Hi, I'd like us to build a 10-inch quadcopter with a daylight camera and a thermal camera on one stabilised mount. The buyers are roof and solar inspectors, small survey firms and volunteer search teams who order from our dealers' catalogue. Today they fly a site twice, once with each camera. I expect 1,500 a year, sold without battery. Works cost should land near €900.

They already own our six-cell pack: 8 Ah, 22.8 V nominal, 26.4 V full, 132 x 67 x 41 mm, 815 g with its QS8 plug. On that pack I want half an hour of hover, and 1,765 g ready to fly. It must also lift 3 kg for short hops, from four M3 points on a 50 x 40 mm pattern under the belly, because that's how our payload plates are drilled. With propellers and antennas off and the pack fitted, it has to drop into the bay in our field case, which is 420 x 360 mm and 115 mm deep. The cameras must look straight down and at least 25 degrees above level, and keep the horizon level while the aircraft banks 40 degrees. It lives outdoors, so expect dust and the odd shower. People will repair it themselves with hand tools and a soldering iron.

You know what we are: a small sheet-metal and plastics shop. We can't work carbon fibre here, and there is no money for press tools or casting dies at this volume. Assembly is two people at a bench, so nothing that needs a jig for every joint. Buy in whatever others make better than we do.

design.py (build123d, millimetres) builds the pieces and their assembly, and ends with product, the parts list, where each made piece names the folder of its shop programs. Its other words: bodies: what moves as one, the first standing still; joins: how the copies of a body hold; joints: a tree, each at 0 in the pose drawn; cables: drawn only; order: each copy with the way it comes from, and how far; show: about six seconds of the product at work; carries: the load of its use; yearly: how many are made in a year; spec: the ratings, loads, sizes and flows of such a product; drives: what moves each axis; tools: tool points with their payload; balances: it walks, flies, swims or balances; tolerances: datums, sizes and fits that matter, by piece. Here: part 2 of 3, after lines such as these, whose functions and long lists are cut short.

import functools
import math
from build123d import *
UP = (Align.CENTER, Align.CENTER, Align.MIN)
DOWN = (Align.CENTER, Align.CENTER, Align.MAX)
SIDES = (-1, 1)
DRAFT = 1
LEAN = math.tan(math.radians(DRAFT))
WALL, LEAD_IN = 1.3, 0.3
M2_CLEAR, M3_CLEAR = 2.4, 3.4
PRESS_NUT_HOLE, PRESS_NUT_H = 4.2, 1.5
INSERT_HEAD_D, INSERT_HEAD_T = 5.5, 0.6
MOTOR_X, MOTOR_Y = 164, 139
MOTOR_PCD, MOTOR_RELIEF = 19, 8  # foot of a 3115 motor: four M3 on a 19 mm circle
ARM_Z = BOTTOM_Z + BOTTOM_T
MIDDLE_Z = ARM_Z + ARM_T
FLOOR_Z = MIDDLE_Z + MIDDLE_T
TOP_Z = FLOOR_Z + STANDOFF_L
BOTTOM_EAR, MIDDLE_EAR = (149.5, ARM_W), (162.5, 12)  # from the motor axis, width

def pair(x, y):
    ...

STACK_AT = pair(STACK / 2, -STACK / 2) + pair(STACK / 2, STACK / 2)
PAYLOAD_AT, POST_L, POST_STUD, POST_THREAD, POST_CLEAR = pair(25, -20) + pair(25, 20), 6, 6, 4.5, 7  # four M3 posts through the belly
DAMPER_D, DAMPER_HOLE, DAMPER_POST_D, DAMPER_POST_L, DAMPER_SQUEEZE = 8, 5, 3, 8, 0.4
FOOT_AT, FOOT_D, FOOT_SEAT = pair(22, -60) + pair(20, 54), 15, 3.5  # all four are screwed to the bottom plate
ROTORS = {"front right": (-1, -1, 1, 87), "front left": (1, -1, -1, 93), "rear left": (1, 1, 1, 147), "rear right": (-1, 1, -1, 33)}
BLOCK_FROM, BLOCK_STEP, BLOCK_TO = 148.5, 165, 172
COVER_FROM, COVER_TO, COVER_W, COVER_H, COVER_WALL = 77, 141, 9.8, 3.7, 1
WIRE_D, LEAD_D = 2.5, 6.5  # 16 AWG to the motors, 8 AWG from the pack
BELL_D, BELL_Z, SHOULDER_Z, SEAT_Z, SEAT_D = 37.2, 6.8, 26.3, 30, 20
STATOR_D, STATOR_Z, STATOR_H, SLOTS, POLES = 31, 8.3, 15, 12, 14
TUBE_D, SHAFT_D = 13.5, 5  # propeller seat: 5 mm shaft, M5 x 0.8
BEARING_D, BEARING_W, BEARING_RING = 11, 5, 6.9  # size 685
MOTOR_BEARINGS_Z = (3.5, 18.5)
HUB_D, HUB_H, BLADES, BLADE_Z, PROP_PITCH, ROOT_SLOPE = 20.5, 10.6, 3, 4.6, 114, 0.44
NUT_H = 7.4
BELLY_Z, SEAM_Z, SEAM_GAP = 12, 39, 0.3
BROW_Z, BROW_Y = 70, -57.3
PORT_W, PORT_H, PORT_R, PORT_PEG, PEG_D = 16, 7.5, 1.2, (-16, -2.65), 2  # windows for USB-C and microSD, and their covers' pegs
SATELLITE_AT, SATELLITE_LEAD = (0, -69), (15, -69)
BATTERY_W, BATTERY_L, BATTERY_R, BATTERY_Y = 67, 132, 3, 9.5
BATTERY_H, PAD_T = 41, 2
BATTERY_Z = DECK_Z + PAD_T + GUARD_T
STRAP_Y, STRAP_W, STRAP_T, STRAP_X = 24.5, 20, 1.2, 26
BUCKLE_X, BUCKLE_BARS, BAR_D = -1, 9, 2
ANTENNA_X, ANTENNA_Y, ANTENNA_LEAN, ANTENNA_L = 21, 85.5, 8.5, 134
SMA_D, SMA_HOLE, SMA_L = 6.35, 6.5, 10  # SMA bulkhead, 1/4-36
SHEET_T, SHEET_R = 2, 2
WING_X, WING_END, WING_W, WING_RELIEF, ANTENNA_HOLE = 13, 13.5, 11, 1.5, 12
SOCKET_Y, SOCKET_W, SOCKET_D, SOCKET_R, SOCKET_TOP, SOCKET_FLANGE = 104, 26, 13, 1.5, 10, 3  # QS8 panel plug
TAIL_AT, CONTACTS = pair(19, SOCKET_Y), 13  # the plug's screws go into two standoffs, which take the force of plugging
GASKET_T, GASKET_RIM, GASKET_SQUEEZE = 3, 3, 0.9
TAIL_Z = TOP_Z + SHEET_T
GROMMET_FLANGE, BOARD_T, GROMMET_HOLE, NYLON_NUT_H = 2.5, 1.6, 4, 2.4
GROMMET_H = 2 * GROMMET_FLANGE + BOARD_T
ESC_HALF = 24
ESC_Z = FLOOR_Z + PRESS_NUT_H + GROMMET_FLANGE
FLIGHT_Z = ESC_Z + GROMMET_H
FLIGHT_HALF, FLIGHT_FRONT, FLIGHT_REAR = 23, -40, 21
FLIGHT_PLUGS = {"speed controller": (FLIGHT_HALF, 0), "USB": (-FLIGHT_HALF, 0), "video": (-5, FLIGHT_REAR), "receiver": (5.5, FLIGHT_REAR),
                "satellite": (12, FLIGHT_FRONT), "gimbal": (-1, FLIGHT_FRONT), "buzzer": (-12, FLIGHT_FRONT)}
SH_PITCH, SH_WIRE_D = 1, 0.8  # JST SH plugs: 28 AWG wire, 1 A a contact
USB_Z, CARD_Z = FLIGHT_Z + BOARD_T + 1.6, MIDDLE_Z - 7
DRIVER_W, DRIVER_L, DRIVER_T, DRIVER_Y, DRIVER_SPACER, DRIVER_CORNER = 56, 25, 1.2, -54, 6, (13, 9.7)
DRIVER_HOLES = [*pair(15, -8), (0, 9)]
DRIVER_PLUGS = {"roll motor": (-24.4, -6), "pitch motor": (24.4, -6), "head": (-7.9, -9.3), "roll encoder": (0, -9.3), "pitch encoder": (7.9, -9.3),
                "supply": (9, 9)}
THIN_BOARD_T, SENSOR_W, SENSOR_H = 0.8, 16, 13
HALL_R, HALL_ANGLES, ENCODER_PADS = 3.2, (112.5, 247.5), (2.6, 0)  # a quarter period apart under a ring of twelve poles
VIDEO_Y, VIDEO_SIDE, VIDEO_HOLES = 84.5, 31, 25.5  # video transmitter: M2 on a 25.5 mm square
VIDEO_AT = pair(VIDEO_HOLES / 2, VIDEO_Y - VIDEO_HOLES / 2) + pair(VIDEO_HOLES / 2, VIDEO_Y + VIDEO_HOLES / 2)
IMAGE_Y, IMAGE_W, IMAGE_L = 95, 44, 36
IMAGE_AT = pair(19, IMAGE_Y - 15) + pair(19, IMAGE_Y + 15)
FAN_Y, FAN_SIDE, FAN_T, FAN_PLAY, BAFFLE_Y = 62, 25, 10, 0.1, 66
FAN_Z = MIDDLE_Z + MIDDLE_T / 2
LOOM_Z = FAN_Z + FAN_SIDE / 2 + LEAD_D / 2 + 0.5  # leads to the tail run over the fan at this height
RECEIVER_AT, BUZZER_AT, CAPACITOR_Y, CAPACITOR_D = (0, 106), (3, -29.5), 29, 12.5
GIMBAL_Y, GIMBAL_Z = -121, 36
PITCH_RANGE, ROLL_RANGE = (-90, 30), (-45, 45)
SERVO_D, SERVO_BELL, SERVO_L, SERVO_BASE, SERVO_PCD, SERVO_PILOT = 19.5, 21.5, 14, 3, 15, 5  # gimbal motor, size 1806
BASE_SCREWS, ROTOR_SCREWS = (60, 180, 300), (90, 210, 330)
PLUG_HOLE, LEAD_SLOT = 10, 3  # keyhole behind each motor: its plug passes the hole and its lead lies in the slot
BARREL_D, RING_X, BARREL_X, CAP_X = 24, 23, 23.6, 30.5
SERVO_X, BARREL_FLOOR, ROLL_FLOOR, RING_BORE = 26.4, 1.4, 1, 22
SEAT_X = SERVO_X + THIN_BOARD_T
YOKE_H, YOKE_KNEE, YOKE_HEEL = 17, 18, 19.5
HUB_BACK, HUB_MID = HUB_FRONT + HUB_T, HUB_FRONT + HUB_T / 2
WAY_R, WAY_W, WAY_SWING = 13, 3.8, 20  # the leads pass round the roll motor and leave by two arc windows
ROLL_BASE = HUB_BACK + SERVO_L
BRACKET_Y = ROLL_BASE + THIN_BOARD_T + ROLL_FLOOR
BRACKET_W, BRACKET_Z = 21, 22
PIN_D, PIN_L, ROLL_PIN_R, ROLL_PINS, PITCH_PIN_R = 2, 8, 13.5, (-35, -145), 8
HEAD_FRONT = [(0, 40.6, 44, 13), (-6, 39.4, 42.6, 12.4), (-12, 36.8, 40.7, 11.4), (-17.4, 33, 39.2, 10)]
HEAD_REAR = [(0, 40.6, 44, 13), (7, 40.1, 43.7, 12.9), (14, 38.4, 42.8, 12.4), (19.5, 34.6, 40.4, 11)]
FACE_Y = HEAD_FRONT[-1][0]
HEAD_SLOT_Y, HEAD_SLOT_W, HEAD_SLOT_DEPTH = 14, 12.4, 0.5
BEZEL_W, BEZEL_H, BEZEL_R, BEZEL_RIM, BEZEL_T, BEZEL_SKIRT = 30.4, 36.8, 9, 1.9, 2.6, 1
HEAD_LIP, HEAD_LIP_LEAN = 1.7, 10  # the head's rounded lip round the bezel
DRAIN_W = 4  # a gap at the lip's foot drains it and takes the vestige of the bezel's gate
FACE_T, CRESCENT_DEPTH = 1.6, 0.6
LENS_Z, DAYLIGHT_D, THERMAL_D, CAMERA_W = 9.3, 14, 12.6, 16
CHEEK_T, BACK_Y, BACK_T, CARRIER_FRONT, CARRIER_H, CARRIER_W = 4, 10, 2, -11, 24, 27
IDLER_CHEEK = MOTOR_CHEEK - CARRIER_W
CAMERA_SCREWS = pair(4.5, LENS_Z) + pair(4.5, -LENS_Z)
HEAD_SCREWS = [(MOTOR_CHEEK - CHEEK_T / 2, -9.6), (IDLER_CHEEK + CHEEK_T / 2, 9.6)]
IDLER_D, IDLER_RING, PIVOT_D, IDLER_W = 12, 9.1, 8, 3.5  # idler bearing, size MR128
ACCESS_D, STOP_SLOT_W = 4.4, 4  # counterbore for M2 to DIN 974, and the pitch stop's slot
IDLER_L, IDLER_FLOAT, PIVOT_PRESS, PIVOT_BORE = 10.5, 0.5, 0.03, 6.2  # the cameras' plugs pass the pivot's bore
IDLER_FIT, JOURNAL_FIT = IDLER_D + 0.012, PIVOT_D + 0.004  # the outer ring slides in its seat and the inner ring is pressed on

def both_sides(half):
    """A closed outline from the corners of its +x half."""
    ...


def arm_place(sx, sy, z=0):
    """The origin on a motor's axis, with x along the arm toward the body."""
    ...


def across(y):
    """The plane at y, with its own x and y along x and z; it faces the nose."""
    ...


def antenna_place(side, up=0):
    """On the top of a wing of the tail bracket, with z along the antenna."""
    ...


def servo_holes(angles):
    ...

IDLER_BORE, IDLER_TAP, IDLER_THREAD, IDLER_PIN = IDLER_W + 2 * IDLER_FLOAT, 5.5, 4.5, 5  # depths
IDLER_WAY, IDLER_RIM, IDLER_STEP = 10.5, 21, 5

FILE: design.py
def make_idler_housing():
    """Stands in the second arm as the pitch motor does in the first, its base on z = 0; the bearing floats in it."""
    foot, rim, seat, floor, c = SERVO_D / 2, IDLER_RIM / 2, IDLER_FIT / 2, IDLER_L - IDLER_BORE, LEAD_IN
    with BuildPart() as housing:
        with BuildSketch(Plane.XZ):
            Polygon((IDLER_WAY / 2, 0), (foot - c, 0), (foot, c), (foot, IDLER_STEP), (rim, IDLER_STEP + rim - foot), (rim, IDLER_L - c), (rim - c, IDLER_L),
                    (seat + c, IDLER_L), (seat, IDLER_L - c), (seat, floor), (IDLER_WAY / 2, floor), align=None)
        revolve(axis=Axis.Z)
        with Locations(servo_holes(BASE_SCREWS)):
            Cylinder(1, IDLER_TAP, align=UP, mode=Mode.SUBTRACT)
        with Locations((PITCH_PIN_R, 0, IDLER_L)):
            Cylinder(PIN_D / 2, IDLER_PIN, align=DOWN, mode=Mode.SUBTRACT)
    return housing.part


IDLER_Z = IDLER_L - IDLER_FLOAT - IDLER_W
PIVOT_COLLAR = SEAT_X + IDLER_CHEEK - IDLER_Z - IDLER_W
PIVOT_L = CHEEK_T + PIVOT_COLLAR + IDLER_W


def pivot_profile():
    """(radius, z) from the end that is pressed into the carrier to the journal's end."""
    press, collar, journal = (PIVOT_D + PIVOT_PRESS) / 2, IDLER_RING / 2 - 0.1, JOURNAL_FIT / 2
    step = CHEEK_T + PIVOT_COLLAR
    return [(press - LEAD_IN, 0), (press, LEAD_IN), (press, CHEEK_T), (collar, CHEEK_T), (collar, step), (journal, step), (journal, PIVOT_L - LEAD_IN),
            (journal - LEAD_IN, PIVOT_L)]


def make_pivot():
    """Hollow for the leads of the cameras and the head's sensor."""
    with BuildPart() as pivot:
        with BuildSketch(Plane.XZ):
            Polygon((PIVOT_BORE / 2, 0), *pivot_profile(), (PIVOT_BORE / 2, PIVOT_L), align=None)
        revolve(axis=Axis.Z)
    return pivot.part


CARRIER_TAP, CARRIER_THREAD, ROTOR_SINK = 5.5, 4.5, 2  # depths
CARRIER_SCREWS = [-angle for angle in ROTOR_SCREWS]


@functools.cache
def make_camera_carrier():
    """Spreads the cameras' heat. The arc slot in its idler cheek is the pitch stop, and lets a key through to the rotor's screws."""
    corner, idler_side = (Align.MIN, Align.MIN), Plane.YZ.offset(IDLER_CHEEK)
    with BuildPart() as carrier:
        with BuildSketch():
            with Locations((IDLER_CHEEK, CARRIER_FRONT)):
                Rectangle(CARRIER_W, BACK_Y + BACK_T - CARRIER_FRONT, align=corner)
            with Locations((IDLER_CHEEK + CHEEK_T, CARRIER_FRONT)):
                Rectangle(CARRIER_W - 2 * CHEEK_T, BACK_Y - CARRIER_FRONT, align=corner, mode=Mode.SUBTRACT)
        extrude(amount=CARRIER_H / 2, both=True)
        with BuildSketch(idler_side):
            Circle(SERVO_PILOT / 2)
            with Locations(servo_holes(CARRIER_SCREWS)):
                Circle(M2_CLEAR / 2)
        extrude(amount=CARRIER_W, mode=Mode.SUBTRACT)
        with BuildSketch(idler_side):
            with Locations(servo_holes(CARRIER_SCREWS)):
                Circle(ACCESS_D / 2)
        extrude(amount=CARRIER_W - CHEEK_T + ROTOR_SINK, mode=Mode.SUBTRACT)
        with BuildSketch(idler_side):
            Circle(PIVOT_D / 2)
            with BuildLine():
                travel = CenterArc((0, 0), SERVO_PCD / 2, PITCH_RANGE[0], PITCH_RANGE[1] - PITCH_RANGE[0])
            SlotArc(travel, STOP_SLOT_W)
        extrude(amount=CHEEK_T, mode=Mode.SUBTRACT)
        with Locations(idler_side):
            Cone(PIVOT_D / 2 + LEAD_IN / 2, PIVOT_D / 2, LEAD_IN / 2, align=UP, mode=Mode.SUBTRACT)
        with BuildSketch(across(BACK_Y)):
            with Locations(CAMERA_SCREWS):
                Circle(M2_CLEAR / 2)
        extrude(amount=-BACK_T, mode=Mode.SUBTRACT)
        for y, way in ((CARRIER_FRONT, -1), (BACK_Y + BACK_T, 1)):
            with BuildSketch(across(y)):
                with Locations(HEAD_SCREWS):
                    Circle(1)
            extrude(amount=way * CARRIER_TAP, mode=Mode.SUBTRACT)
    return carrier.part


@functools.cache
def head_body(way, inset=0.0):
    """The front (-1) or rear (1) half of the head with its half of both side rings."""
    rows = HEAD_REAR if way > 0 else HEAD_FRONT
    with BuildPart() as body:
        for k, (y, w, h, r) in enumerate(rows):
            with BuildSketch(across(y - way * inset * (k == len(rows) - 1))):
                RectangleRounded(w - 2 * inset, h - 2 * inset, r - inset)
        loft()
        if way > 0:
            fillet(body.edges().group_by(Axis.Y)[-1], 2.2 - inset)
        with BuildSketch(Plane.YZ):
            Circle(BARREL_D / 2 - inset)
            Rectangle(BARREL_D, 2 * BARREL_D, align=(Align.MIN if way > 0 else Align.MAX, Align.CENTER), mode=Mode.INTERSECT)
        extrude(amount=RING_X + 3 * inset, both=True)
    return body.part


def head_wells(way):
    """(y of the face on the carrier, y of the shell's end) for the screw wells of one half."""
    return (BACK_Y + BACK_T, HEAD_REAR[-1][0]) if way > 0 else (CARRIER_FRONT, FACE_Y)


@functools.cache
def head_half(way):
    seat, end = head_wells(way)
    with BuildPart() as bosses:
        with BuildSketch(across(seat)):
            with Locations(HEAD_SCREWS):
                Circle(3.3)
        extrude(amount=seat - end, taper=-DRAFT)
        add(head_body(way, WALL / 2), mode=Mode.INTERSECT)
    with BuildPart() as shell:
        add(head_body(way))
        add(head_body(way, WALL), mode=Mode.SUBTRACT)
        Cylinder(RING_BORE / 2, 2 * RING_X + 2, rotation=(0, 90, 0), mode=Mode.SUBTRACT)  # room for the pitch motor and the idler
        add(bosses.part)
        with BuildSketch(across(seat + way * WALL)):
            with Locations(HEAD_SCREWS):
                Circle(2.1)
        extrude(amount=seat - end, taper=-DRAFT / 2, mode=Mode.SUBTRACT)
        with BuildSketch(across(seat)):
            with Locations(HEAD_SCREWS):
                Circle(M2_CLEAR / 2)
        extrude(amount=-way * WALL, mode=Mode.SUBTRACT)
        with BuildSketch():  # draft on the ends of the rings
            Polygon(*both_sides([(RING_X + 0.01, -way), (RING_X - 30 * LEAN / 2, way * 30)]), align=None)
        extrude(amount=30, both=True, mode=Mode.INTERSECT)
    return shell.part


def lens_holes():
    with BuildSketch() as holes:
        for z, d in ((LENS_Z, DAYLIGHT_D), (-LENS_Z, THERMAL_D)):
            with Locations((0, z)):
                Circle(d / 2 + 0.15)
    return holes.sketch


def make_head_front():
    with BuildPart() as lip:
        with BuildSketch(across(FACE_Y)):
            RectangleRounded(*HEAD_FRONT[-1][1:])
        extrude(amount=HEAD_LIP, taper=HEAD_LIP_LEAN)
        fillet(lip.edges().group_by(Axis.Y)[0], 0.6)
        with BuildSketch(across(FACE_Y)):
            RectangleRounded(BEZEL_W + 0.2, BEZEL_H + 0.2, BEZEL_R + 0.1)
        extrude(amount=HEAD_LIP, taper=-DRAFT, mode=Mode.SUBTRACT)
        with BuildSketch(across(FACE_Y)):
            Rectangle(DRAIN_W, BEZEL_H, align=(Align.CENTER, Align.MAX))
        extrude(amount=HEAD_LIP, mode=Mode.SUBTRACT)
    with BuildPart() as shell:
        add([head_half(-1), lip.part])
        with BuildSketch(across(FACE_Y)):
            add(lens_holes())
        extrude(amount=-WALL, mode=Mode.SUBTRACT)
    return shell.part


def head_slot():
    """The groove on top of the head is blind, so that no rain gets in."""
    with BuildPart() as slot:
        with BuildSketch(Plane.XY.offset(HEAD_REAR[2][2] / 2 - HEAD_SLOT_DEPTH)):
            with Locations((0, HEAD_SLOT_Y)):
                SlotOverall(HEAD_SLOT_W, 1.1)
        extrude(amount=2, taper=-DRAFT)
    return slot.part


def make_head_rear():
    lip = HEAD_REAR[0][2] / 2 - WALL - 0.4
    with BuildPart() as ribs:  # they reach past the seam and locate the front shell
        with BuildSketch(across(0)):
            with GridLocations(2 * 7.6, 2 * (lip + 0.2), 2, 2):
                Rectangle(1, 3)
        extrude(amount=-HEAD_REAR[-1][0], taper=-DRAFT / 2)
        add(head_body(1, WALL / 2), mode=Mode.INTERSECT)
        with BuildSketch(across(0)):
            with GridLocations(2 * 7.6, 2 * (lip - 0.65), 2, 2):
                Rectangle(1, 1.3)
        extrude(amount=1.5)
    with BuildPart() as shell:
        add(head_half(1))
        add(ribs.part)
        add(head_slot(), mode=Mode.SUBTRACT)
    return shell.part


def make_faceplate():
    inset = BEZEL_SKIRT + 0.1
    with BuildPart() as face:
        with BuildSketch():
            RectangleRounded(BEZEL_W - 2 * inset, BEZEL_H - 2 * inset, BEZEL_R - inset)
            Rectangle(BEZEL_W - 2 * inset - 0.8, BEZEL_H, mode=Mode.INTERSECT)  # room for the gate's vestige under the bezel
            add(lens_holes(), mode=Mode.SUBTRACT)
        extrude(amount=FACE_T)
        with BuildSketch(Plane.XY.offset(FACE_T)):  # a crescent at each side of each lens
            with Locations([Location((0, z), 90 - 90 * side) for side in SIDES for z in (-LENS_Z + 0.3, LENS_Z - 0.3)]):
                add(crescent())
        extrude(amount=-CRESCENT_DEPTH, mode=Mode.SUBTRACT)
    return face.part


def crescent():
    with BuildSketch() as groove:
        with BuildLine():
            outer = ThreePointArc((9.6, -5.6), (11.4, 0), (9.6, 5.6))
            inner = ThreePointArc((8.6, -5.2), (9.4, 0), (8.6, 5.2))
            Line(outer @ 0, inner @ 0)
            Line(outer @ 1, inner @ 1)
        make_face()
    return groove.sketch


def make_bezel():
    with BuildPart() as bezel:
        with BuildSketch():
            RectangleRounded(BEZEL_W, BEZEL_H, BEZEL_R)
            RectangleRounded(BEZEL_W - 2 * BEZEL_RIM, BEZEL_H - 2 * BEZEL_RIM, BEZEL_R - BEZEL_RIM, mode=Mode.SUBTRACT)
        extrude(amount=BEZEL_T)
        fillet(bezel.edges().group_by(Axis.Z)[-1], 0.6)
        with BuildSketch():
            RectangleRounded(BEZEL_W - 2 * BEZEL_SKIRT, BEZEL_H - 2 * BEZEL_SKIRT, BEZEL_R - BEZEL_SKIRT)
        extrude(amount=FACE_T, mode=Mode.SUBTRACT)
    return bezel.part


# ---------------------------------------------------------------- circuit boards, bare
def make_flight_controller():
    with BuildPart() as board:
        with BuildSketch():
            with Locations((0, (FLIGHT_FRONT + FLIGHT_REAR) / 2)):
                RectangleRounded(2 * FLIGHT_HALF, FLIGHT_REAR - FLIGHT_FRONT, 3)
            with Locations(STACK_AT):
                Circle(GROMMET_HOLE / 2, mode=Mode.SUBTRACT)
        extrude(amount=BOARD_T)
    return board.part


def make_gimbal_board():
    with BuildPart() as board:
        with BuildSketch() as plan:
            x, y = DRIVER_W / 2, DRIVER_L / 2
            Polygon(*both_sides([(x, -y), (x, y - DRIVER_CORNER[1]), (x - DRIVER_CORNER[0], y)]), align=None)
            fillet(plan.vertices(), 1.5)
            with Locations(DRIVER_HOLES):
                Circle(M2_CLEAR / 2, mode=Mode.SUBTRACT)
        extrude(amount=DRIVER_T)
    return board.part


def make_encoder_board():
    """Clamped under a gimbal motor's base, with its parts in the base's recess; the motor's lead lies in its notch."""
    with BuildPart() as board:
        with BuildSketch():
            Circle(SERVO_D / 2)
            with Locations(servo_holes(BASE_SCREWS)):
                Circle(M2_CLEAR / 2, mode=Mode.SUBTRACT)
            SlotCenterPoint((SERVO_D / 2, 0), (SERVO_PCD / 2, 0), LEAD_SLOT, mode=Mode.SUBTRACT)
        extrude(amount=THIN_BOARD_T)
    return board.part


def make_head_sensor_board():
    with BuildPart() as board:
        with BuildSketch():
            RectangleRounded(SENSOR_W, SENSOR_H, 1)
        extrude(amount=THIN_BOARD_T)
    return board.part


# ---------------------------------------------------------------- bought: rotor motor, its foot on z = 0 and its leads toward +x
def turned(*profile):
    """A solid of revolution about z from (radius, z) corners."""
    with BuildPart() as part:
        with BuildSketch(Plane.XZ):
            Polygon(*profile, align=None)
        revolve(axis=Axis.Z)
    return part.part


def sleeve(outside, bore, length):
    return turned((bore / 2, 0), (outside / 2, 0), (outside / 2, length), (bore / 2, length))


def make_motor_base():
    seat, tube, (low, high) = BEARING_D / 2, TUBE_D / 2, MOTOR_BEARINGS_Z
    with BuildPart() as base:
        add(turned((seat, 0), (13.5, 0), (14, 0.5), (14, 5), (tube + 0.8, 5), (tube + 0.8, STATOR_Z), (tube, STATOR_Z), (tube, high + BEARING_W),
                   (seat, high + BEARING_W), (seat, high), (4.5, high), (4.5, low + BEARING_W), (seat, low + BEARING_W)))
        with BuildSketch():  # open between its four arms
            with PolarLocations(14.5, 4):
                RectangleRounded(13, 9, 3)
        extrude(amount=5, mode=Mode.SUBTRACT)
        with PolarLocations(MOTOR_PCD / 2, 4, 45):
            Cylinder(1.5, 5, align=UP, mode=Mode.SUBTRACT)
    return base.part


def stator_sheet(outside, bore, back, teeth, tooth):
    with BuildSketch() as sheet:
        Circle(outside / 2)
        Circle(outside / 2 - 0.9, mode=Mode.SUBTRACT)
        with PolarLocations(outside / 2, teeth, 180 / teeth):
            Rectangle(3, tooth * 0.7, mode=Mode.SUBTRACT)
        with PolarLocations(0, teeth):
            Rectangle(outside / 2 - 0.5, tooth, align=(Align.MIN, Align.CENTER))
        Circle(back / 2)
        Circle(bore / 2, mode=Mode.SUBTRACT)
    return sheet.sketch


@functools.cache
def make_motor_stator():
    with BuildPart() as stator:
        with BuildSketch(Plane.XY.offset(STATOR_Z)):
            add(stator_sheet(STATOR_D, TUBE_D, TUBE_D + 3.5, SLOTS, 2))
        extrude(amount=STATOR_H)
    return stator.part


def make_motor_windings():
    with BuildPart() as coil:
        for radius, wide in ((8.7, 4.2), (14, 6.6)):
            with BuildSketch(Plane.YZ.offset(radius)):
                with Locations((0, STATOR_Z + STATOR_H / 2)):
                    Rectangle(wide, STATOR_H + 4.4)
        loft()
        with Locations((0, 0, STATOR_Z)):
            Box(STATOR_D, 2, STATOR_H, align=UP, mode=Mode.SUBTRACT)
    with BuildPart() as windings:
        with PolarLocations(0, SLOTS):
            add(coil.part)
        with Locations((0, 0, 5.5)):
            add(sleeve(22, 18.5, 1))  # the wires that link the coils
    return windings.part


COLLAR_Z, COLLAR_H = MOTOR_BEARINGS_Z[1] + BEARING_W, 1


def make_motor_bell():
    rim, inside, boss = BELL_D / 2, BELL_D / 2 - 1.1, COLLAR_Z + COLLAR_H
    with BuildPart() as bell:
        with BuildSketch(Plane.XZ) as section:
            Polygon((SHAFT_D / 2, boss), (4.2, boss), (4.2, boss + 0.6), (6, SEAT_Z - 2.2), (SEAT_D / 2, SEAT_Z - 2.2), (inside - 1, SHOULDER_Z - 0.1),
                    (inside, SHOULDER_Z - 1), (inside, BELL_Z), (rim - 0.3, BELL_Z), (rim, BELL_Z + 0.3),
                    (rim, SHOULDER_Z + 1.3), (SEAT_D / 2, SEAT_Z), (SHAFT_D / 2, SEAT_Z), align=None)
            fillet(section.vertices().group_by(Axis.X)[-1].sort_by(Axis.Y)[-1], 2.2)
        revolve(axis=Axis.Z)
    return bell.part


def magnet_ring(outside, bore, length, poles):
    """Magnets standing on the ring that spaces them."""
    with BuildPart() as ring:
        add(sleeve(outside, bore, length))
        with Locations((0, 0, length / 15)):
            with PolarLocations(outside / 2, poles):
                Box(2 * (outside - bore), outside / 30, length, align=UP, mode=Mode.SUBTRACT)
    return ring.part


SHAFT_FOOT, SHAFT_TOP = MOTOR_BEARINGS_Z[0] - 1, SEAT_Z + HUB_H + NUT_H + 0.3


def make_motor_shaft():
    r = SHAFT_D / 2
    return turned((1.5, SHAFT_FOOT), (r, SHAFT_FOOT), (r, COLLAR_Z), (3.4, COLLAR_Z), (3.4, COLLAR_Z + COLLAR_H), (r, COLLAR_Z + COLLAR_H),
                  (r, SHAFT_TOP - 0.5), (r - 0.5, SHAFT_TOP), (0, SHAFT_TOP), (0, SHAFT_FOOT + 6), (1.5, SHAFT_FOOT + 6))


def make_o_ring():
    with BuildPart() as ring:
        Torus(SHAFT_D / 2 + 0.5, 0.5)
    return ring.part


def make_propeller_nut():
    with BuildPart() as nut:
        with BuildSketch():
            RegularPolygon(5, 6, major_radius=False)
        extrude(amount=NUT_H - 1.8)
        add(turned((0, 0), (7.1, 0), (7.1, NUT_H - 3.2), (5, NUT_H - 1.8), (0, NUT_H - 1.8)), mode=Mode.INTERSECT)
        add(turned((0, 0), (7.1, 0), (7.1, 1), (4.9, 2), (4.9, NUT_H - 1), (4.5, NUT_H - 0.3), (3.9, NUT_H), (3.1, NUT_H), (3.1, NUT_H - 0.7),
                   (0, NUT_H - 0.7)))
        Cylinder(SHAFT_D / 2, NUT_H, align=UP, mode=Mode.SUBTRACT)
    return nut.part


# ---------------------------------------------------------------- bought: gimbal motor, its base on z = 0
SERVO_FACE, SERVO_BEARING, SERVO_BEARINGS_Z = 3, (7, 4, 2), (2.8, 10)
SERVO_STATOR_D, SERVO_STATOR_H, SERVO_RECESS, ENCODER_Z = 18, 6, 11, 1.5


def make_servo_base():
    rim, recess, (low, high) = SERVO_D / 2, SERVO_RECESS / 2, SERVO_BEARINGS_Z
    with BuildPart() as base:
        add(turned((recess, 0), (rim - 0.3, 0), (rim, 0.3), (rim, SERVO_BASE), (recess + 0.7, SERVO_BASE), (recess, SERVO_BASE + 0.6), (4.2, SERVO_BASE + 0.6),
                   (4.2, high + 2), (3.5, high + 2), (3.5, high), (3.2, high), (3.2, low + 2), (3.5, low + 2), (3.5, low), (recess, low)))
        with Locations(servo_holes(BASE_SCREWS)):
            Cylinder(1, SERVO_BASE, align=UP, mode=Mode.SUBTRACT)
    return base.part


def make_servo_stator():
    with BuildPart() as stator:
        with BuildSketch(Plane.XY.offset(SERVO_BASE + 1)):
            add(stator_sheet(SERVO_STATOR_D, 8.4, 10.4, 9, 2.2))
        extrude(amount=SERVO_STATOR_H)
    return stator.part


def make_servo_rotor():
    rim, face, hollow = SERVO_BELL / 2, SERVO_L - SERVO_FACE, SERVO_BEARINGS_Z[1] + 2
    with BuildPart() as rotor:
        add(turned((0, ENCODER_Z), (2, ENCODER_Z), (2, hollow + 0.3), (4.6, hollow + 0.3), (4.6, face), (rim - 0.6, face), (rim - 0.6, SERVO_BASE + 0.4),
                   (rim, SERVO_BASE + 0.4), (rim, SERVO_L), (SERVO_PILOT / 2, SERVO_L), (SERVO_PILOT / 2, SERVO_L + 0.7), (SERVO_PILOT / 2 - 0.3, SERVO_L + 1),
                   (0, SERVO_L + 1)))
        with Locations([(x, y, face) for x, y in servo_holes(ROTOR_SCREWS)]):
            Cylinder(1, SERVO_FACE, align=UP, mode=Mode.SUBTRACT)
    return rotor.part


# ---------------------------------------------------------------- bought: cameras, their backs on z = 0
CAMERA_BODY, CAMERA_L = 16, BACK_Y - FACE_Y + FACE_T + 0.5
CAMERA_HOLES = [(x, 0) for x, _ in CAMERA_SCREWS[:2]]
CAMERA_SOCKET = (5.5, 9)  # up from its axis and forward from its back


def make_camera(barrel, glass, side):
    rim, ring = barrel / 2, (barrel + glass) / 4 - 0.65
    with BuildPart() as camera:
        with BuildSketch():
            RectangleRounded(CAMERA_W, CAMERA_W, 2)
        extrude(amount=CAMERA_BODY)
        add(turned((0, CAMERA_BODY), (rim, CAMERA_BODY), (rim, CAMERA_L - 0.3), (rim - 0.3, CAMERA_L), (rim - 1.3, CAMERA_L), (rim - 1.3, CAMERA_L - 0.5),
                   (ring, CAMERA_L - 0.7), (ring, CAMERA_L - 1.1), (glass / 2, CAMERA_L - 1.3), (glass / 2, CAMERA_L - 3), (0, CAMERA_L - 3)))
        with Locations(CAMERA_HOLES):
            Cylinder(1, 4, align=UP, mode=Mode.SUBTRACT)
        with Locations((-CAMERA_W / 2, side * CAMERA_SOCKET[0], CAMERA_SOCKET[1])):  # socket for the micro-coaxial lead
            Box(4, 4, 11)
        if barrel == THERMAL_D:  # key notches of its retaining ring
            with Locations((0, 0, CAMERA_L)):
                with PolarLocations(rim, 4):
                    Box(3, 0.8, 0.8, mode=Mode.SUBTRACT)
    return camera.part


def make_lens(glass, crown):
    with BuildPart() as lens:
        with BuildSketch(Plane.XZ):
            with BuildLine():
                Polyline((0, 1.6 + crown), (0, 0), (glass / 2, 0), (glass / 2, 1.6))
                TangentArc((0, 1.6 + crown), (glass / 2, 1.6), tangent=(1, 0))
            make_face()
        revolve(axis=Axis.Z)
    return lens.part


# ---------------------------------------------------------------- bought: battery, strap, plugs, antennas
def make_battery():
    with BuildPart() as battery:
        Box(BATTERY_W, BATTERY_L, BATTERY_H, align=UP)
        fillet(battery.edges().filter_by(Axis.Y), BATTERY_R)
        fillet([e for end in (0, -1) for e in battery.edges().group_by(Axis.Y)[end]], 1.5)
        with Locations((18, BATTERY_L / 2, BATTERY_H / 2)):  # balance socket, JST XH with seven ways
            Box(18.5, 12, 4.4, mode=Mode.SUBTRACT)
    return battery.part


BAR_Z = BATTERY_H + STRAP_T + BAR_D / 2
BARS = [BUCKLE_X + side * BUCKLE_BARS / 2 for side in SIDES]


def strap_loop(grow):
    """The outline round the battery and the top plate, with the battery's underside at 0."""
    with BuildSketch() as loop:
        Polygon(*both_sides([(STRAP_X + 0.2, TOP_Z - BATTERY_Z), (BATTERY_W / 2, 0), (BATTERY_W / 2, BATTERY_H)]), align=None)
        fillet(loop.vertices().filter_by_position(Axis.Y, -0.1, BATTERY_H + 0.1), BATTERY_R)
        if grow:
            offset(amount=grow)
    return loop.sketch


def make_strap():
    """Each end goes round a bar of the buckle and lies back on itself."""
    over, reach = BATTERY_H + 2 * STRAP_T, BAR_D / 2 + STRAP_T
    with BuildPart() as strap:
        with BuildSketch(Plane.XZ):
            add(strap_loop(2 * STRAP_T))
            with Locations((-BATTERY_W / 2 + BATTERY_R, BATTERY_H / 3)):
                Rectangle(20, BATTERY_H, align=(Align.MAX, Align.MIN), mode=Mode.INTERSECT)
            add(strap_loop(STRAP_T))
            for bar, end in zip(BARS, (-BATTERY_W / 2 + BATTERY_R, 26.5)):
                Polygon((bar, BAR_Z + reach), (end, over), (end, over - STRAP_T - 0.1), (bar, BAR_Z + reach - STRAP_T), align=None)
            add(strap_loop(0), mode=Mode.SUBTRACT)
            with Locations((BUCKLE_X, BAR_Z)):
                Rectangle(BUCKLE_BARS, 10, mode=Mode.SUBTRACT)
            with Locations([(bar, BAR_Z) for bar in BARS]):
                Circle(reach)
                Circle(BAR_D / 2, mode=Mode.SUBTRACT)
        extrude(amount=STRAP_W / 2, both=True)
    return strap.part


def make_buckle():
    with BuildPart() as buckle:
        for side in SIDES:
            with BuildSketch(across(side * (STRAP_W / 2 + 0.2))) as cheek:
                with Locations((BUCKLE_X, BAR_Z + 0.2)):
                    Polygon(*both_sides([(1.5, -2.4), (7.6, -1.3), (7.6, 1.3), (1.5, 2.4)]), align=None)
                fillet(cheek.vertices(), 1)
            extrude(amount=-side * 2.4)
        with Locations([(bar, 0, BAR_Z) for bar in BARS]):
            Cylinder(BAR_D / 2, STRAP_W + 2, rotation=(90, 0, 0))
    return buckle.part

def make_power_socket():
    """QS8 panel plug, its flange on z = 0."""
    with BuildPart() as socket:
        with BuildSketch(Plane.XY.offset(-5)):
            RectangleRounded(SOCKET_W, SOCKET_D, SOCKET_R)
        extrude(amount=5 + SOCKET_TOP)
        with BuildSketch():
            RectangleRounded(2 * TAIL_AT[1][0] + 8, SOCKET_D + 2 * GASKET_RIM, 6)
            with Locations([(x, 0) for x, _ in TAIL_AT]):
                Circle(M3_CLEAR / 2, mode=Mode.SUBTRACT)
        extrude(amount=SOCKET_FLANGE)
        with BuildSketch(Plane.XY.offset(SOCKET_TOP)):
            RectangleRounded(SOCKET_W - 2.4, SOCKET_D - 2.4, 1)
        extrude(amount=-12, mode=Mode.SUBTRACT)
        with Locations([(side * CONTACTS / 2, 0, LOOM_Z - LEAD_D / 2 - TAIL_Z) for side in SIDES]):
            Cylinder(4, SOCKET_TOP - 1 + TAIL_Z - LOOM_Z + LEAD_D / 2, align=UP)
    return socket.part


PLUG_H = 10


def make_battery_plug():
    with BuildPart() as plug:
        with BuildSketch():
            RectangleRounded(SOCKET_W - 1, SOCKET_D - 0.5, 2)
        extrude(amount=PLUG_H)
        with BuildSketch():
            RectangleRounded(SOCKET_W - 2.4, SOCKET_D - 2.4, 1)
            with Locations(pair(CONTACTS / 2, 0)):
                Circle(4, mode=Mode.SUBTRACT)
        extrude(amount=-11.5)
    return plug.part


def make_antenna():
    """Its coupling stands on z = 0; the tip is cut at a slant."""
    with BuildPart() as antenna:
        for z, flats in ((10.5, 11.2), (ANTENNA_L + 2, 7.3)):
            with BuildSketch(Plane.XY.offset(z)):
                RegularPolygon(flats / 2, 6, major_radius=False, rotation=30)
        loft()
        split(bisect_by=Plane((0, 0, ANTENNA_L - 2.5), z_dir=(0, -0.45, 1)), keep=Keep.BOTTOM)
        add(turned((SMA_D / 2, 0), (4.8, 0), (4.8, 10.5), (0, 10.5), (0, 6), (SMA_D / 2, 6)))
    return antenna.part


def hexagon(flats, bore, height):
    with BuildPart() as nut:
        with BuildSketch():
            RegularPolygon(flats / 2, 6, major_radius=False)
            Circle(bore / 2, mode=Mode.SUBTRACT)
        extrude(amount=height)
    return nut.part


def make_bulkhead():
    """SMA bulkhead with a side entry; its hexagon bears on z = 0."""
    with BuildPart() as bulkhead:
        with Locations((0, 0, -2)):
            add(hexagon(8, 1, 2))
            Box(5.5, 5.5, 5, align=DOWN)
            Cylinder(SMA_D / 2, SMA_L + 2, align=UP)
    return bulkhead.part


# ---------------------------------------------------------------- bought: modules
ESC_PADS_X, ESC_PAD_Y, ESC_SUPPLY_X = (17.2, 19.9, 22.6), 21.5, 10.2


def make_speed_controller():
    with BuildPart() as board:
        with BuildSketch():
            RectangleRounded(2 * ESC_HALF, 2 * ESC_HALF, 1.5)
            with Locations(pair(ESC_SUPPLY_X, ESC_HALF)):
                RectangleRounded(7, 7, 1)
            with Locations(STACK_AT):
                Circle(GROMMET_HOLE / 2, mode=Mode.SUBTRACT)
        extrude(amount=BOARD_T)
        for z, align in ((0, DOWN), (BOARD_T, UP)):  # twenty-four transistors
            with Locations([(side * 12.5, 0, z) for side in SIDES]):
                with GridLocations(6.6, 6.6, 2, 3):
                    Box(6, 5, 1, align=align)
        with Locations((0, 0, BOARD_T)):
            with GridLocations(6, 14, 2, 2):
                Box(5, 5, 0.9, align=UP)
            with Locations((ESC_HALF - 2.2, 0)):
                Box(4.4, 14, 3, align=UP)
    return board.part


def make_capacitor():
    """12.5 x 25 radial, lying along z; its flexible leads start from two stubs toward -z."""
    with BuildPart() as capacitor:
        Cylinder(CAPACITOR_D / 2, 25, align=UP)
        fillet(capacitor.edges().filter_by(GeomType.CIRCLE), 0.6)
        with Locations(pair(2.5, 0)):
            Cylinder(0.8, 1, align=DOWN)
    return capacitor.part


def finned_module(width, length, posts, fins, fin_h):
    """A board under a finned aluminium lid, on four tapped posts that stand on z = 0."""
    with BuildPart() as module:
        with BuildSketch(Plane.XY.offset(2.5)):
            RectangleRounded(width, length, 2.5)
        extrude(amount=3.5)
        with Locations((0, 0, 6)):
            with GridLocations(3, 0, fins, 1):
                Box(1, length - 2, fin_h, align=UP)
        with Locations(posts):
            Cylinder(2.2, 2.5, align=UP)
            Cylinder(1, 4, align=UP, mode=Mode.SUBTRACT)
    return module.part


VIDEO_POSTS = [(x, y - VIDEO_Y) for x, y in VIDEO_AT]
IMAGE_POSTS = [(x, y - IMAGE_Y) for x, y in IMAGE_AT]


def make_image_board():
    with BuildPart() as module:
        add(finned_module(IMAGE_W, IMAGE_L, IMAGE_POSTS, 13, 4))
        with Locations((0, IMAGE_L / 2 - 6.5, MIDDLE_Z - CARD_Z)):  # push-push microSD holder, its mouth at the rear edge
            with Locations((0, 0, -1)):
                Box(PORT_W + 0.4, 15, 5, align=UP, mode=Mode.SUBTRACT)
            Box(13.4, 15, 2)
            with Locations((0, 1, 0)):
                Box(11.2, 14, 1, mode=Mode.SUBTRACT)
    return module.part


FAN_BORE, FAN_HUB, FAN_STRUT = 22.6, 14, 1.8


def make_fan_frame():
    """It blows toward -z."""
    with BuildPart() as frame:
        with BuildSketch():
            RectangleRounded(FAN_SIDE, FAN_SIDE, 2.1)
            Circle(FAN_BORE / 2, mode=Mode.SUBTRACT)
            with GridLocations(20, 20, 2, 2):
                Circle(1.4, mode=Mode.SUBTRACT)
        extrude(amount=FAN_T)
        with BuildSketch():
            Circle(FAN_HUB / 2)
            with PolarLocations(0, 3, -90):
                Rectangle(FAN_BORE / 2 + 0.3, 2.4, align=(Align.MIN, Align.CENTER))
        extrude(amount=FAN_STRUT)
    return frame.part


def make_fan_rotor():
    height = FAN_T - FAN_STRUT - 0.5
    with BuildPart() as rotor:
        Cylinder(FAN_HUB / 2, height, align=UP)
        with PolarLocations(FAN_HUB / 2 + 1.2, 7):
            with Locations((0, 0, height / 2)):
                Box(4.4, 0.6, height + 0.8, rotation=(42, 0, 0))
    return rotor.part


def stacked_module(width, length, top_w, top_l, top_h):
    """A small board on foam tape, with one large part on it."""
    with BuildPart() as module:
        Box(width, length, 2.2, align=UP)
        Box(top_w, top_l, 2.2 + top_h, align=UP)
    return module.part


def make_buzzer():
    with BuildPart() as buzzer:
        Box(12, 10, 2, align=UP)
        add(turned((0, 2), (4.5, 2), (4.5, 7), (0.8, 7), (0.8, 5), (0, 5)))
    return buzzer.part


DAMPER_GAP = BRACKET_Z - ARM_Z


def make_damper():
    """Its lower flange stands on z = 0, under the gimbal bracket; the post's head squeezes the upper one."""
    bore, neck, rim, high, top = DAMPER_POST_D / 2, DAMPER_HOLE / 2, DAMPER_D / 2, DAMPER_GAP + SHEET_T, DAMPER_POST_L + DAMPER_SQUEEZE
    return turned((bore, 0), (rim - 0.6, 0), (rim, 0.8), (rim, DAMPER_GAP), (neck, DAMPER_GAP), (neck, high), (rim, high), (rim, top - 0.8), (rim - 0.6, top),
                  (bore, top))


def make_damper_post():
    """A binding post; the end of its barrel stands on z = 0."""
    r, head = DAMPER_POST_D / 2, DAMPER_D / 2
    with BuildPart() as post:
        add(turned((1, 0), (r, 0), (r, DAMPER_POST_L), (head, DAMPER_POST_L), (head, DAMPER_POST_L + 0.5), (head - 1.5, DAMPER_POST_L + 1),
                   (0, DAMPER_POST_L + 1), (0, DAMPER_POST_L - 2), (1, DAMPER_POST_L - 2)))
        with Locations((0, 0, DAMPER_POST_L + 1)):
            Box(DAMPER_D, 0.6, 0.5, align=DOWN, mode=Mode.SUBTRACT)
    return post.part


def make_grommet():
    neck = GROMMET_HOLE / 2
    return turned((1.5, 0), (2.8, 0), (2.8, GROMMET_FLANGE), (neck, GROMMET_FLANGE), (neck, GROMMET_FLANGE + BOARD_T), (2.8, GROMMET_FLANGE + BOARD_T),
                  (2.8, GROMMET_H), (1.5, GROMMET_H))


def make_antenna_grommet():
    """The panel's outer face lies on z = 0."""
    bore, neck, rim = 4.6, ANTENNA_HOLE / 2, 7.2
    return turned((bore, 1.2), (rim - 0.5, 1.2), (rim, 0.7), (rim, 0), (neck, 0), (neck, -WALL), (rim, -WALL), (rim, -WALL - 0.7), (rim - 0.5, -WALL - 1.2),
                  (bore, -WALL - 1.2))


# ---------------------------------------------------------------- bought: fasteners
@functools.cache
def make_screw(name):
    """To the standard in its name; the face that bears on the work, or the top of a countersunk head, lies on z = 0."""
    standard, size = name.split()
    d, length = map(float, size[1:].split("x"))
    r, tip = d / 2, 0.12 * d
    shank = [(0, -length), (r - tip, -length), (r, tip - length)]
    head, top, key = {"ISO7380": ([(r, 0), (2.85, 0), (2.85, 0.25), (2.6, 0.66), (2, 1.25), (1.3, 1.65)], 1.65, 2),
                      "ISO7045": ([(r, 0), (2, 0), (2, 0.7), (1.7, 1.25), (1.2, 1.6)], 1.6, 0),
                      "ISO4762": ([(r, 0), (1.9, 0), (1.9, 1.8), (1.75, 2)], 2, 1.5),
                      "ISO10642": ([(r, -1.24), (2.24, 0)], 0, 1.3)}[standard]
    with BuildPart() as screw:
        add(turned(*shank, *head, (0, top)))
        with BuildSketch(Plane.XY.offset(top)):
            if key:
                RegularPolygon(key / 2, 6, major_radius=False)
            else:
                Rectangle(2, 0.5)
                Rectangle(0.5, 2)
        extrude(amount=-1, mode=Mode.SUBTRACT)
    return screw.part


FOOT_WASHER = (8.4, 3.3, 1)


def make_foot():
    """Its washer is moulded in."""
    (washer, bore, thick), sole = FOOT_WASHER, FOOT_D / 2 - 1.3
    return turned((3.4, -BELLY_Z), (sole - 1, -BELLY_Z), (sole, 1 - BELLY_Z), (FOOT_D / 2, 0), (bore / 2, 0), (bore / 2, thick - FOOT_SEAT),
                  (washer / 2, thick - FOOT_SEAT), (washer / 2, -FOOT_SEAT), (3.4, -FOOT_SEAT))


def make_payload_post():
    """A hexagon standoff; its shoulder bears on z = 0 and its stud points up."""
    with BuildPart() as post:
        with BuildSketch():
            RegularPolygon(2.75, 6, major_radius=False)
        extrude(amount=-POST_L)
        add(turned((0, 0), (1.5, 0), (1.5, POST_STUD - 0.3), (1.2, POST_STUD), (0, POST_STUD)))
        with Locations((0, 0, -POST_L)):
            Cylinder(1.5, POST_THREAD, align=UP, mode=Mode.SUBTRACT)
    return post.part


def make_press_nut():
    return turned((1.5, -0.9), (PRESS_NUT_HOLE / 2, -0.9), (PRESS_NUT_HOLE / 2, 0), (3.15, 0), (3.15, PRESS_NUT_H), (1.5, PRESS_NUT_H))


def make_insert(d, outside, length):
    return turned((d / 2, -length), (outside / 2, -length), (outside / 2, 0), (d / 2, 0))


def make_headed_insert(outside, length):
    r, head = outside / 2, INSERT_HEAD_D / 2
    return turned((1.5, -length), (r, -length), (r, -INSERT_HEAD_T), (head, -INSERT_HEAD_T), (head, 0), (1.5, 0))


def make_spring_pin():
    r = PIN_D / 2
    with BuildPart() as pin:
        add(turned((r - 0.4, 0), (r - 0.15, 0), (r, 0.45), (r, PIN_L - 0.45), (r - 0.15, PIN_L), (r - 0.4, PIN_L)))
        Box(PIN_D, 0.15, PIN_L, align=(Align.MIN, Align.CENTER, Align.MIN), mode=Mode.SUBTRACT)
    return pin.part


# ---------------------------------------------------------------- places
FLIP = Rot(0, 180, 0)
GIMBAL = Pos(0, GIMBAL_Y, GIMBAL_Z)
YOKE_SIDES = [GIMBAL, GIMBAL * FLIP]
ARMS = [arm_place(sx, sy) for sx, sy, *_ in ROTORS.values()]
MOTORS = [place * Pos(0, 0, MIDDLE_Z) for place in ARMS]
BELLS = [Location((sx * MOTOR_X, sy * MOTOR_Y, MIDDLE_Z), (0, 0, angle)) for sx, sy, _, angle in ROTORS.values()]
HANDS = [hand for _, _, hand, _ in ROTORS.values()]
ROLL_SERVO = GIMBAL * across(ROLL_BASE).location
PITCH_SERVO = GIMBAL * Plane((SERVO_X, 0, 0), x_dir=(0, 1, 0), z_dir=(-1, 0, 0)).location
IDLER = GIMBAL * Plane.YZ.offset(-SEAT_X).location
SERVOS = [ROLL_SERVO, PITCH_SERVO]
HUB = GIMBAL * across(HUB_BACK).location
CAMERAS = [GIMBAL * across(BACK_Y).location * Pos(0, side * LENS_Z) for side in (1, -1)]
FACE = GIMBAL * across(FACE_Y).location
BEHIND = Rot(-90, 0, 0)
DRIVER_Z = BRACKET_Z + SHEET_T + DRIVER_SPACER
FAN = Pos(0, FAN_Y + FAN_T / 2, FAN_Z) * Rot(90, 0, 0)
STRAP = Pos(0, STRAP_Y, BATTERY_Z)
PLUG_Z = TAIL_Z + SOCKET_TOP


def at(places, z=0, turn=Location()):
    return [Pos(x, y, z) * turn for x, y in places]


def on(place, places, z=0, turn=Location()):
    return [place * spot for spot in at(places, z, turn)]


def named(piece, *numbers):
    return [f"{piece}-{n}" for n in numbers]


def all_of(piece, count):
    return named(piece, *range(1, count + 1))


# ---------------------------------------------------------------- cables
SLEEVES = {"black": "black rubber", "red": "#d02818 plastic", "white": "#e0e0dc plastic", "yellow": "#e0c020 plastic", "blue": "#2848b0 plastic",
           "green": "#288840 plastic", "grey": "#707074 plastic"}


def cable(d, colour, *corners):
    """A cable through (body, point) corners, each rounded with a radius of a little over three diameters."""
    points = [Vector(p) for _, p in corners]
    ways = [(b - a).normalized() for a, b in zip(points, points[1:])]
    reach = [0, *(3.3 * d * math.tan(math.radians(a.get_angle(b)) / 2) for a, b in zip(ways, ways[1:])), 0]
    through = []
    for k, way in enumerate(ways):
        length = (points[k + 1] - points[k]).length
        fit = min(1, length / max(reach[k] + reach[k + 1], 0.001))
        for end, point in ((k, points[k] + way * reach[k] * fit), (k + 1, points[k + 1] - way * reach[k + 1] * fit)):
            if not through or (point - Vector(through[-1][1])).length > 0.3:
                through.append([corners[end][0], [round(v, 2) for v in point], [round(v, 3) for v in way]])
    return {"d": d, "finish": SLEEVES[colour], "through": through}


def fixed(*points):
    return [("frame", p) for p in points]


def in_gimbal(body, *points):
    return [(body, (GIMBAL * Pos(p)).position) for p in points]


def motor_wire(sx, sy, lane):
    """Lane 1 is the wire nearest the aircraft's middle line. Two pass the root block's boss on one side, one on the other."""
    across_arm, lying, low = -sx * sy, MIDDLE_Z + WIRE_D / 2 + 0.05, FLOOR_Z + WIRE_D / 2 + 0.05
    t, past, z = across_arm * lane * (WIRE_D + 0.1), across_arm * (4.9 if lane >= 0 else -4.9), low if lane > 0 else low + WIRE_D
    along = [(9.5, t, MIDDLE_Z + 4.4), (17, t, lying), (COVER_TO + 2, t, lying), (BLOCK_FROM + 3.5, t, z), (MIDDLE_EAR[0], past, z),
             (BLOCK_TO + 1.5 + lane, past, z)]
    x, pad = sx * ESC_PADS_X[1 - lane], ESC_Z + BOARD_T + WIRE_D / 2 + 0.05
    return cable(WIRE_D, "black", *fixed(*[(arm_place(sx, sy) * Pos(p)).position for p in along], (x, sy * (ESC_HALF + 3), pad), (x, sy * ESC_PAD_Y, pad)))


def battery_leads(side, colour, x):
    rear, top, pad, pole = BATTERY_Y + BATTERY_L / 2, BATTERY_Z + BATTERY_H, ESC_Z + BOARD_T + LEAD_D / 2 + 0.05, side * CONTACTS / 2
    return [cable(LEAD_D, colour, *fixed((x, rear, top - 5), (x, rear + 15, top - 1), ((x + 2 * pole) / 3, SOCKET_Y, top - 15),
                                         (pole, SOCKET_Y, PLUG_Z + PLUG_H))),
            cable(LEAD_D, colour, *fixed((pole, SOCKET_Y - 4, LOOM_Z), (pole, 94, LOOM_Z), (side * ESC_SUPPLY_X, 74, LOOM_Z), (side * ESC_SUPPLY_X, 52, LOOM_Z),
                                         (side * ESC_SUPPLY_X, 33, pad), (side * ESC_SUPPLY_X, ESC_PAD_Y, pad)))]


def flight_plug(name, dx=0, dy=0):
    x, y = FLIGHT_PLUGS[name]
    return x + dx, y + dy, FLIGHT_Z + BOARD_T + 1.5


def driver_plug(name, up, dx=0):
    """The way out of an upright plug of the gimbal board."""
    x, y = DRIVER_PLUGS[name]
    return [(x + dx, DRIVER_Y + y, DRIVER_Z + DRIVER_T + height) for height in (4.2, 4.2 + up)]


def gimbal_wire(pin):
    """One wire of the eight-way lead, from pin to like pin. The two plugs lie in opposite senses, so the wires turn back one inside the other."""
    dx, colour = (pin - 4.5) * SH_PITCH, (*["red"] * 3, *["black"] * 3, "yellow", "white")[pin - 1]
    turn, (plug, above) = flight_plug("gimbal", dx, dx - 14), driver_plug("supply", 11, -dx)
    return cable(SH_WIRE_D, colour, *fixed(flight_plug("gimbal", dx), turn, (above[0], turn[1], above[2]), above, plug))


def image_wire(pin):
    """From the video plug's pins 5 and 6 (ground) and 7 and 8 (5 V), down beside the camera leads and past the fan to the image board."""
    dx, lane = (4.5 - pin) * SH_PITCH, (8 - pin) * SH_PITCH
    high, low, beside = FLIGHT_Z + BOARD_T + 1.5, MIDDLE_Z - 5.7 + lane, -FAN_SIDE / 2 - 3.7
    return cable(SH_WIRE_D, "red" if pin > 6 else "black",
                 *fixed(flight_plug("video", dx), flight_plug("video", dx, 4 + lane / 2), (lane - 17.5, 31 + lane / 2, high), (lane - 17.5, 41, high),
                        (lane - 13.3, 45, FLOOR_Z + 3), (lane - 13.3, 45, low), (beside, 52 + lane / 2, low), (beside, IMAGE_Y - IMAGE_L / 2, low)))


def behind_roll(x, z, back, up):
    """Down behind the roll motor and forward into it; the arch before this is the slack for the roll."""
    return in_gimbal("frame", (x, BRACKET_Y + back, up), (x, BRACKET_Y + back, z), (x, BRACKET_Y - ROLL_FLOOR, z))


def through_yoke(side, z, lane):
    """Past the roll motor, through the notches of hub and arm, and along the arm's open channel to its barrel."""
    return in_gimbal("yoke", (side * WAY_R, HUB_BACK - 0.6, z), (side * 18, HUB_MID - 1, z), (side * 27.6, YOKE_KNEE + 1.6, -side * lane),
                     (side * 29.55, 13, -side * lane))


def camera_lead(d, side, x, z, lane):
    """From the image board, under the stack and over the gimbal board, through yoke and pivot to the socket of one camera."""
    low, beside, y = MIDDLE_Z - 4.3 + side, -FAN_SIDE / 2 - 1.6, 0.5 - 0.8 * (side + 1)
    return cable(d, "grey", *fixed((beside, IMAGE_Y - IMAGE_L / 2, low), (beside, 55, low), (x, 47, low), (x, 38, FLOOR_Z + 1.3), (x, -36, FLOOR_Z + 1.3),
                                   (x, -42, GIMBAL_Z + 2), (x - 9, -54, GIMBAL_Z + 4 + z), (-WAY_R, -66, GIMBAL_Z + z), (-WAY_R, -72, GIMBAL_Z + z)),
                 *through_yoke(-1, z, lane), *in_gimbal("yoke", (-29.55, y, -side * 0.5)),
                 *in_gimbal("head", (-22, y, -side * 0.5), (-9.3, y, -side * 0.5), (-9.3, y, side * (LENS_Z + CAMERA_SOCKET[0] - 2))))


def bulkhead_entry(side, way):
    return (antenna_place(side, -SHEET_T - 4.5) * Pos(0, way * 2.75)).position


# Supply rails
#   26.4 V, 250 A for 10 s and 110 A lasting: battery, 8 AWG leads, QS8 plug, speed controller with its capacitor. Four rotors at peak draw 248 A,
#     and hover with the full payload 50 A. The pack has its own protection and no main fuse.
#     On to the flight controller by three contacts each way of the 12-way lead, 1.8 A at peak, behind a 2 A fuse and a 33 V flat clamp.
#   9 V, 3 A: converter on the flight controller; video transmitter and gimbal board.
#     The gimbal board's lead has a wire in each of its eight ways: 1 to 3 for 9 V, 4 to 6 for ground, 7 and 8 for the serial line.
#   5 V, 2 A: converter on the flight controller; image board with cameras and fan, receiver, satellite module, buzzer.
#     The image board is fed by two contacts and two wires each way.
#   3.3 V: regulators on the flight controller and the gimbal board; controllers, inertial sensors, barometer, encoder boards.
# Drives and sensors
#   Each rotor motor: one 80 A channel of the speed controller, three 16 AWG silicone leads along its arm. No brakes or encoders.
#   Roll and pitch motor: one 5 A three-phase bridge each on the gimbal board's 9 V, 1.2 A at peak; each encoder board on two of its analog inputs.
#     The encoders repeat every 60 degrees, so each axis finds its zero on a stop when it is switched on.
#   Head sensor board: I2C to the gimbal board. Each camera: its own micro-coaxial lead, with its supply, to the image board.
#   Fan: on the image board's 5 V whenever the pack is plugged in.
#   Stop: the disarm switch of the remote, through the receiver; the QS8 plug isolates everything.
# A bead of silicone over each soldered lead, on the encoder boards and the head's sensor board, keeps pull and bending off its joints
CABLES = [
    *[motor_wire(sx, sy, lane) for sx, sy, *_ in ROTORS.values() for lane in (-1, 0, 1)],
    *battery_leads(-1, "red", -18), *battery_leads(1, "black", -10),
    *[cable(1.3, colour, *fixed((side * 2.5, CAPACITOR_Y - 1, pad), (side * 2.5, CAPACITOR_Y - 3.5, pad), (side * 7.2, ESC_PAD_Y, pad)))
      for side, colour in ((-1, "red"), (1, "black")) for pad in [ESC_Z + BOARD_T + 0.7]],
    cable(1, "white", *fixed(flight_plug("speed controller"), flight_plug("speed controller", 6.5), (FLIGHT_HALF + 6.5, 0, ESC_Z + BOARD_T + 1.5),
                             (ESC_HALF, 0, ESC_Z + BOARD_T + 1.5))),
    cable(1.4, "yellow", *fixed(flight_plug("video", 1), flight_plug("video", 1, 5), (-1.5, 36, LOOM_Z - 1.6), (-1.5, 75, LOOM_Z - 1.6), (-1.5, 75, FLOOR_Z + 6))),
    cable(1.2, "white", *fixed(flight_plug("receiver"), flight_plug("receiver", 0, 5), (1, 36, LOOM_Z - 1.6), (1, RECEIVER_AT[1], LOOM_Z - 1.6),
                               (1, RECEIVER_AT[1], FLOOR_Z + 3.4))),
    # its loop under the brow lets the upper shell be lifted 100 mm, clear of the plug
    cable(1.2, "blue", *fixed(flight_plug("satellite"), flight_plug("satellite", 4, -6), (28, -62, 44), (28, -62, 57), (-27, -62, 57), (-27, -71, 60),
                              (*SATELLITE_LEAD, 61), (*SATELLITE_LEAD, BROW_Z + 4), (7.5, SATELLITE_AT[1], BROW_Z + 4))),
    *[gimbal_wire(pin) for pin in range(1, 9)],
    *[image_wire(pin) for pin in range(5, 9)],
    *[cable(0.9, colour, *fixed((k - 9, FAN_Y + FAN_T / 2, FAN_Z - 11), (k - 9, 70, FAN_Z - 11), (k - 9, 74, MIDDLE_Z - 4.3),
                                (k - 9, IMAGE_Y - IMAGE_L / 2, MIDDLE_Z - 4.3)))
      for k, colour in enumerate(("red", "black"))],
    cable(1, "red", *fixed(flight_plug("buzzer"), flight_plug("buzzer", 0, -5), (-5, -45, 39.5), (-1, -40.5, 35), (1, -38.5, FLOOR_Z + 1.2),
                           (1, BUZZER_AT[1] - 5, FLOOR_Z + 1.2))),
    cable(1.2, "grey", *fixed((7, IMAGE_Y - IMAGE_L / 2, MIDDLE_Z - 4.3), (7, 73, MIDDLE_Z - 4.3), (7, 73, FLOOR_Z + 2.5))),
    cable(1.2, "grey", *fixed((-VIDEO_SIDE / 2, 73, FLOOR_Z + 4.2), (-20.2, 73, FLOOR_Z + 4.2), bulkhead_entry(-1, -4.3), bulkhead_entry(-1, -1))),
    cable(1.2, "grey", *fixed((4, RECEIVER_AT[1], FLOOR_Z + 3.4), (4, RECEIVER_AT[1], 36), (12, 103, 36), bulkhead_entry(1, 3.8), bulkhead_entry(1, 1))),
    # roll motor and its encoder
    cable(0.8, "black", *fixed(*driver_plug("roll motor", 13)), *behind_roll(SERVO_PCD / 2, 0, 3.8, 12.4), *in_gimbal("frame", (SERVO_PCD / 2, ROLL_BASE, 0))),
    cable(0.8, "blue", *fixed(*driver_plug("roll encoder", 6)), *behind_roll(ENCODER_PADS[0], -1, 3.3, 5.4)),
    # pitch motor and its encoder
    cable(0.8, "black", *fixed(*driver_plug("pitch motor", 9)), *behind_roll(WAY_R, 0.7, 2, 8.4), *through_yoke(1, 0.7, 1.3),
          *in_gimbal("yoke", (29.55, SERVO_PCD / 2, 0), (SERVO_X, SERVO_PCD / 2, 0))),
    cable(0.8, "blue", *fixed(*driver_plug("pitch encoder", 6)), *behind_roll(WAY_R - 1, -0.7, 3.2, 5.4), *through_yoke(1, -0.7, 2.8),
          *in_gimbal("yoke", (29.55, ENCODER_PADS[0], -1.5), (SEAT_X, ENCODER_PADS[0], -1.5))),
    # cameras and head sensor, through the hollow pivot
    camera_lead(1.5, 1, -7.2, -1.4, 1.5), camera_lead(1.2, -1, -9, 1.4, 4.2),
    cable(0.8, "green", *fixed(*driver_plug("head", 7)), *behind_roll(1.2 - WAY_R, 0.1, 2, 6.4), *through_yoke(-1, 0.1, 2.9),
          *in_gimbal("yoke", (-29.55, 1.8, 0)),
          *in_gimbal("head", (-22, 1.8, 0), (-9.3, 1.8, 0), (-9.3, 8.2, -4), (-9.3, 8.2, -13.6), (-9.3, 14.3, -13.6), (-11.5, 14.3, -6), (-11.5, 14.3, 0),
                     (-SENSOR_W / 2 + 0.8, 14.3, 0))),
]

# ---------------------------------------------------------------- product
BLACK, GREY, ORANGE = "#1c1c1e plastic", "#303033 plastic", "#f5921e plastic"
MOTOR = "brushless outrunner motor 3115, 900 KV, shaft 5, 26.4 V, 62 A"
SERVO = "brushless gimbal motor 1806, 9 V, 0.04 N m at 1.2 A, with twelve-pole encoder ring"
DAYLIGHT = "daylight camera module 4K with lens, 3.3 V 1 W"
THERMAL = "thermal camera module 256 x 192 with germanium lens, 3.3 V 0.4 W"
BATTERY = "lithium polymer battery 6S, 22.8 V, 8 Ah, 35 C, 26.4 V charged, with protection board, thermistor, balance socket and QS8 lead"
COOLER = "axial fan 25 x 25 x 10, 5 V 0.5 W, 4 m3/h"
FOOT = "screw-on rubber foot 15 x 12 for M3, with steel washer"
IDLER_BEARING = "ball bearing MR128 ZZ, 8 x 12 x 3.5"
WEBBING = "hook-and-loop battery strap 20 x 300 with buckle"


def made(folder, material, finish, threads=None):
    return {"folder": folder, "material": material, "finish": finish} | ({"threads": threads} if threads else {})


def bought(name, material, finish, grams, threads=None):
    return {"bought": name, "material": material, "finish": finish, "grams": grams} | ({"threads": threads} if threads else {})


def standard(name, finish="blackened steel"):
    return {"bought": name, "finish": finish}


def thread(d, start, end, male=False):
    return {"male": male, "d": d, "pitch": {2: 0.4, 3: 0.5, 5: 0.8, SMA_D: 0.706}[d], "from": list(start), "to": list(end)}


def tapped(d, places, z0, z1):
    return [thread(d, (x, y, z0), (x, y, z1)) for x, y in places]


CENTRE = [(0, 0)]
SCREWS = {
    "Inner arm screw, thread lock": "ISO7380 M3x14",  # ends below the speed controller's battery tabs
    "Arm screw, thread lock": "ISO7380 M3x16", "Stack screw": "ISO7380 M3x30", "Motor screw, thread lock": "ISO7380 M3x8", "Standoff screw": "ISO7380 M3x8",
    "Deck screw": "ISO7380 M3x8", "Belly screw": "ISO7380 M3x12", "Tail screw": "ISO7380 M3x16", "Socket screw": "ISO7380 M3x12",
    "Module screw": "ISO7045 M2x5", "Gimbal board screw": "ISO7045 M2x12", "Hood screw": "ISO7045 M2x5", "Canopy screw": "ISO7045 M2x5",
    "Damper screw": "ISO7045 M2x6", "Roll motor screw": "ISO7045 M2x6", "Hub screw": "ISO10642 M2x8", "Yoke screw": "ISO7045 M2x6",
    "Barrel screw": "ISO7045 M2x5", "Cap screw": "ISO7045 M2x5", "Carrier screw": "ISO4762 M2x5", "Camera screw": "ISO7045 M2x5", "Head screw": "ISO7045 M2x5",
}
PIECES = {
    "Arm": made("arm", "aluminium 7075-T6", "black anodised"),
    "Bottom plate": made("bottom_plate", "aluminium 6061-T6", "black anodised"),
    "Middle plate": made("middle_plate", "aluminium 6061-T6", "black anodised"),
    "Top plate": made("top_plate", "aluminium 6061-T6", "black anodised"),
    "Centre key": made("centre_key", "phenolic laminate", BLACK),
    "Front root block": made("front_root_block", "PA6-GF30", BLACK),
    "Rear root block": made("rear_root_block", "PA6-GF30", BLACK),
    "Wire cover": made("wire_cover", "PC", BLACK),
    "Propeller CCW": made("propeller_ccw", "PA6-GF30", GREY),
    "Propeller CW": made("propeller_cw", "PA6-GF30", GREY),
    "Lower shell": made("lower_shell", "PC-ABS", GREY),
    "Upper shell": made("upper_shell", "PC-ABS", GREY),
    "Hood": made("hood", "PC-ABS", GREY),
    "Left tab": made("left_tab", "PC", ORANGE),
    "Right tab": made("right_tab", "PC", ORANGE),
    "Battery pad": made("battery_pad", "rubber EPDM", "black rubber"),
    "Battery guard": made("battery_guard", "PC", BLACK),
    **{name: made("port_cover", "silicone", "black rubber") for name in ("Card cover", "USB cover")},
    "Socket gasket": made("socket_gasket", "foam", "black rubber"),
    "Antenna bracket": made("antenna_bracket", "aluminium 5052-H32", "black anodised"),
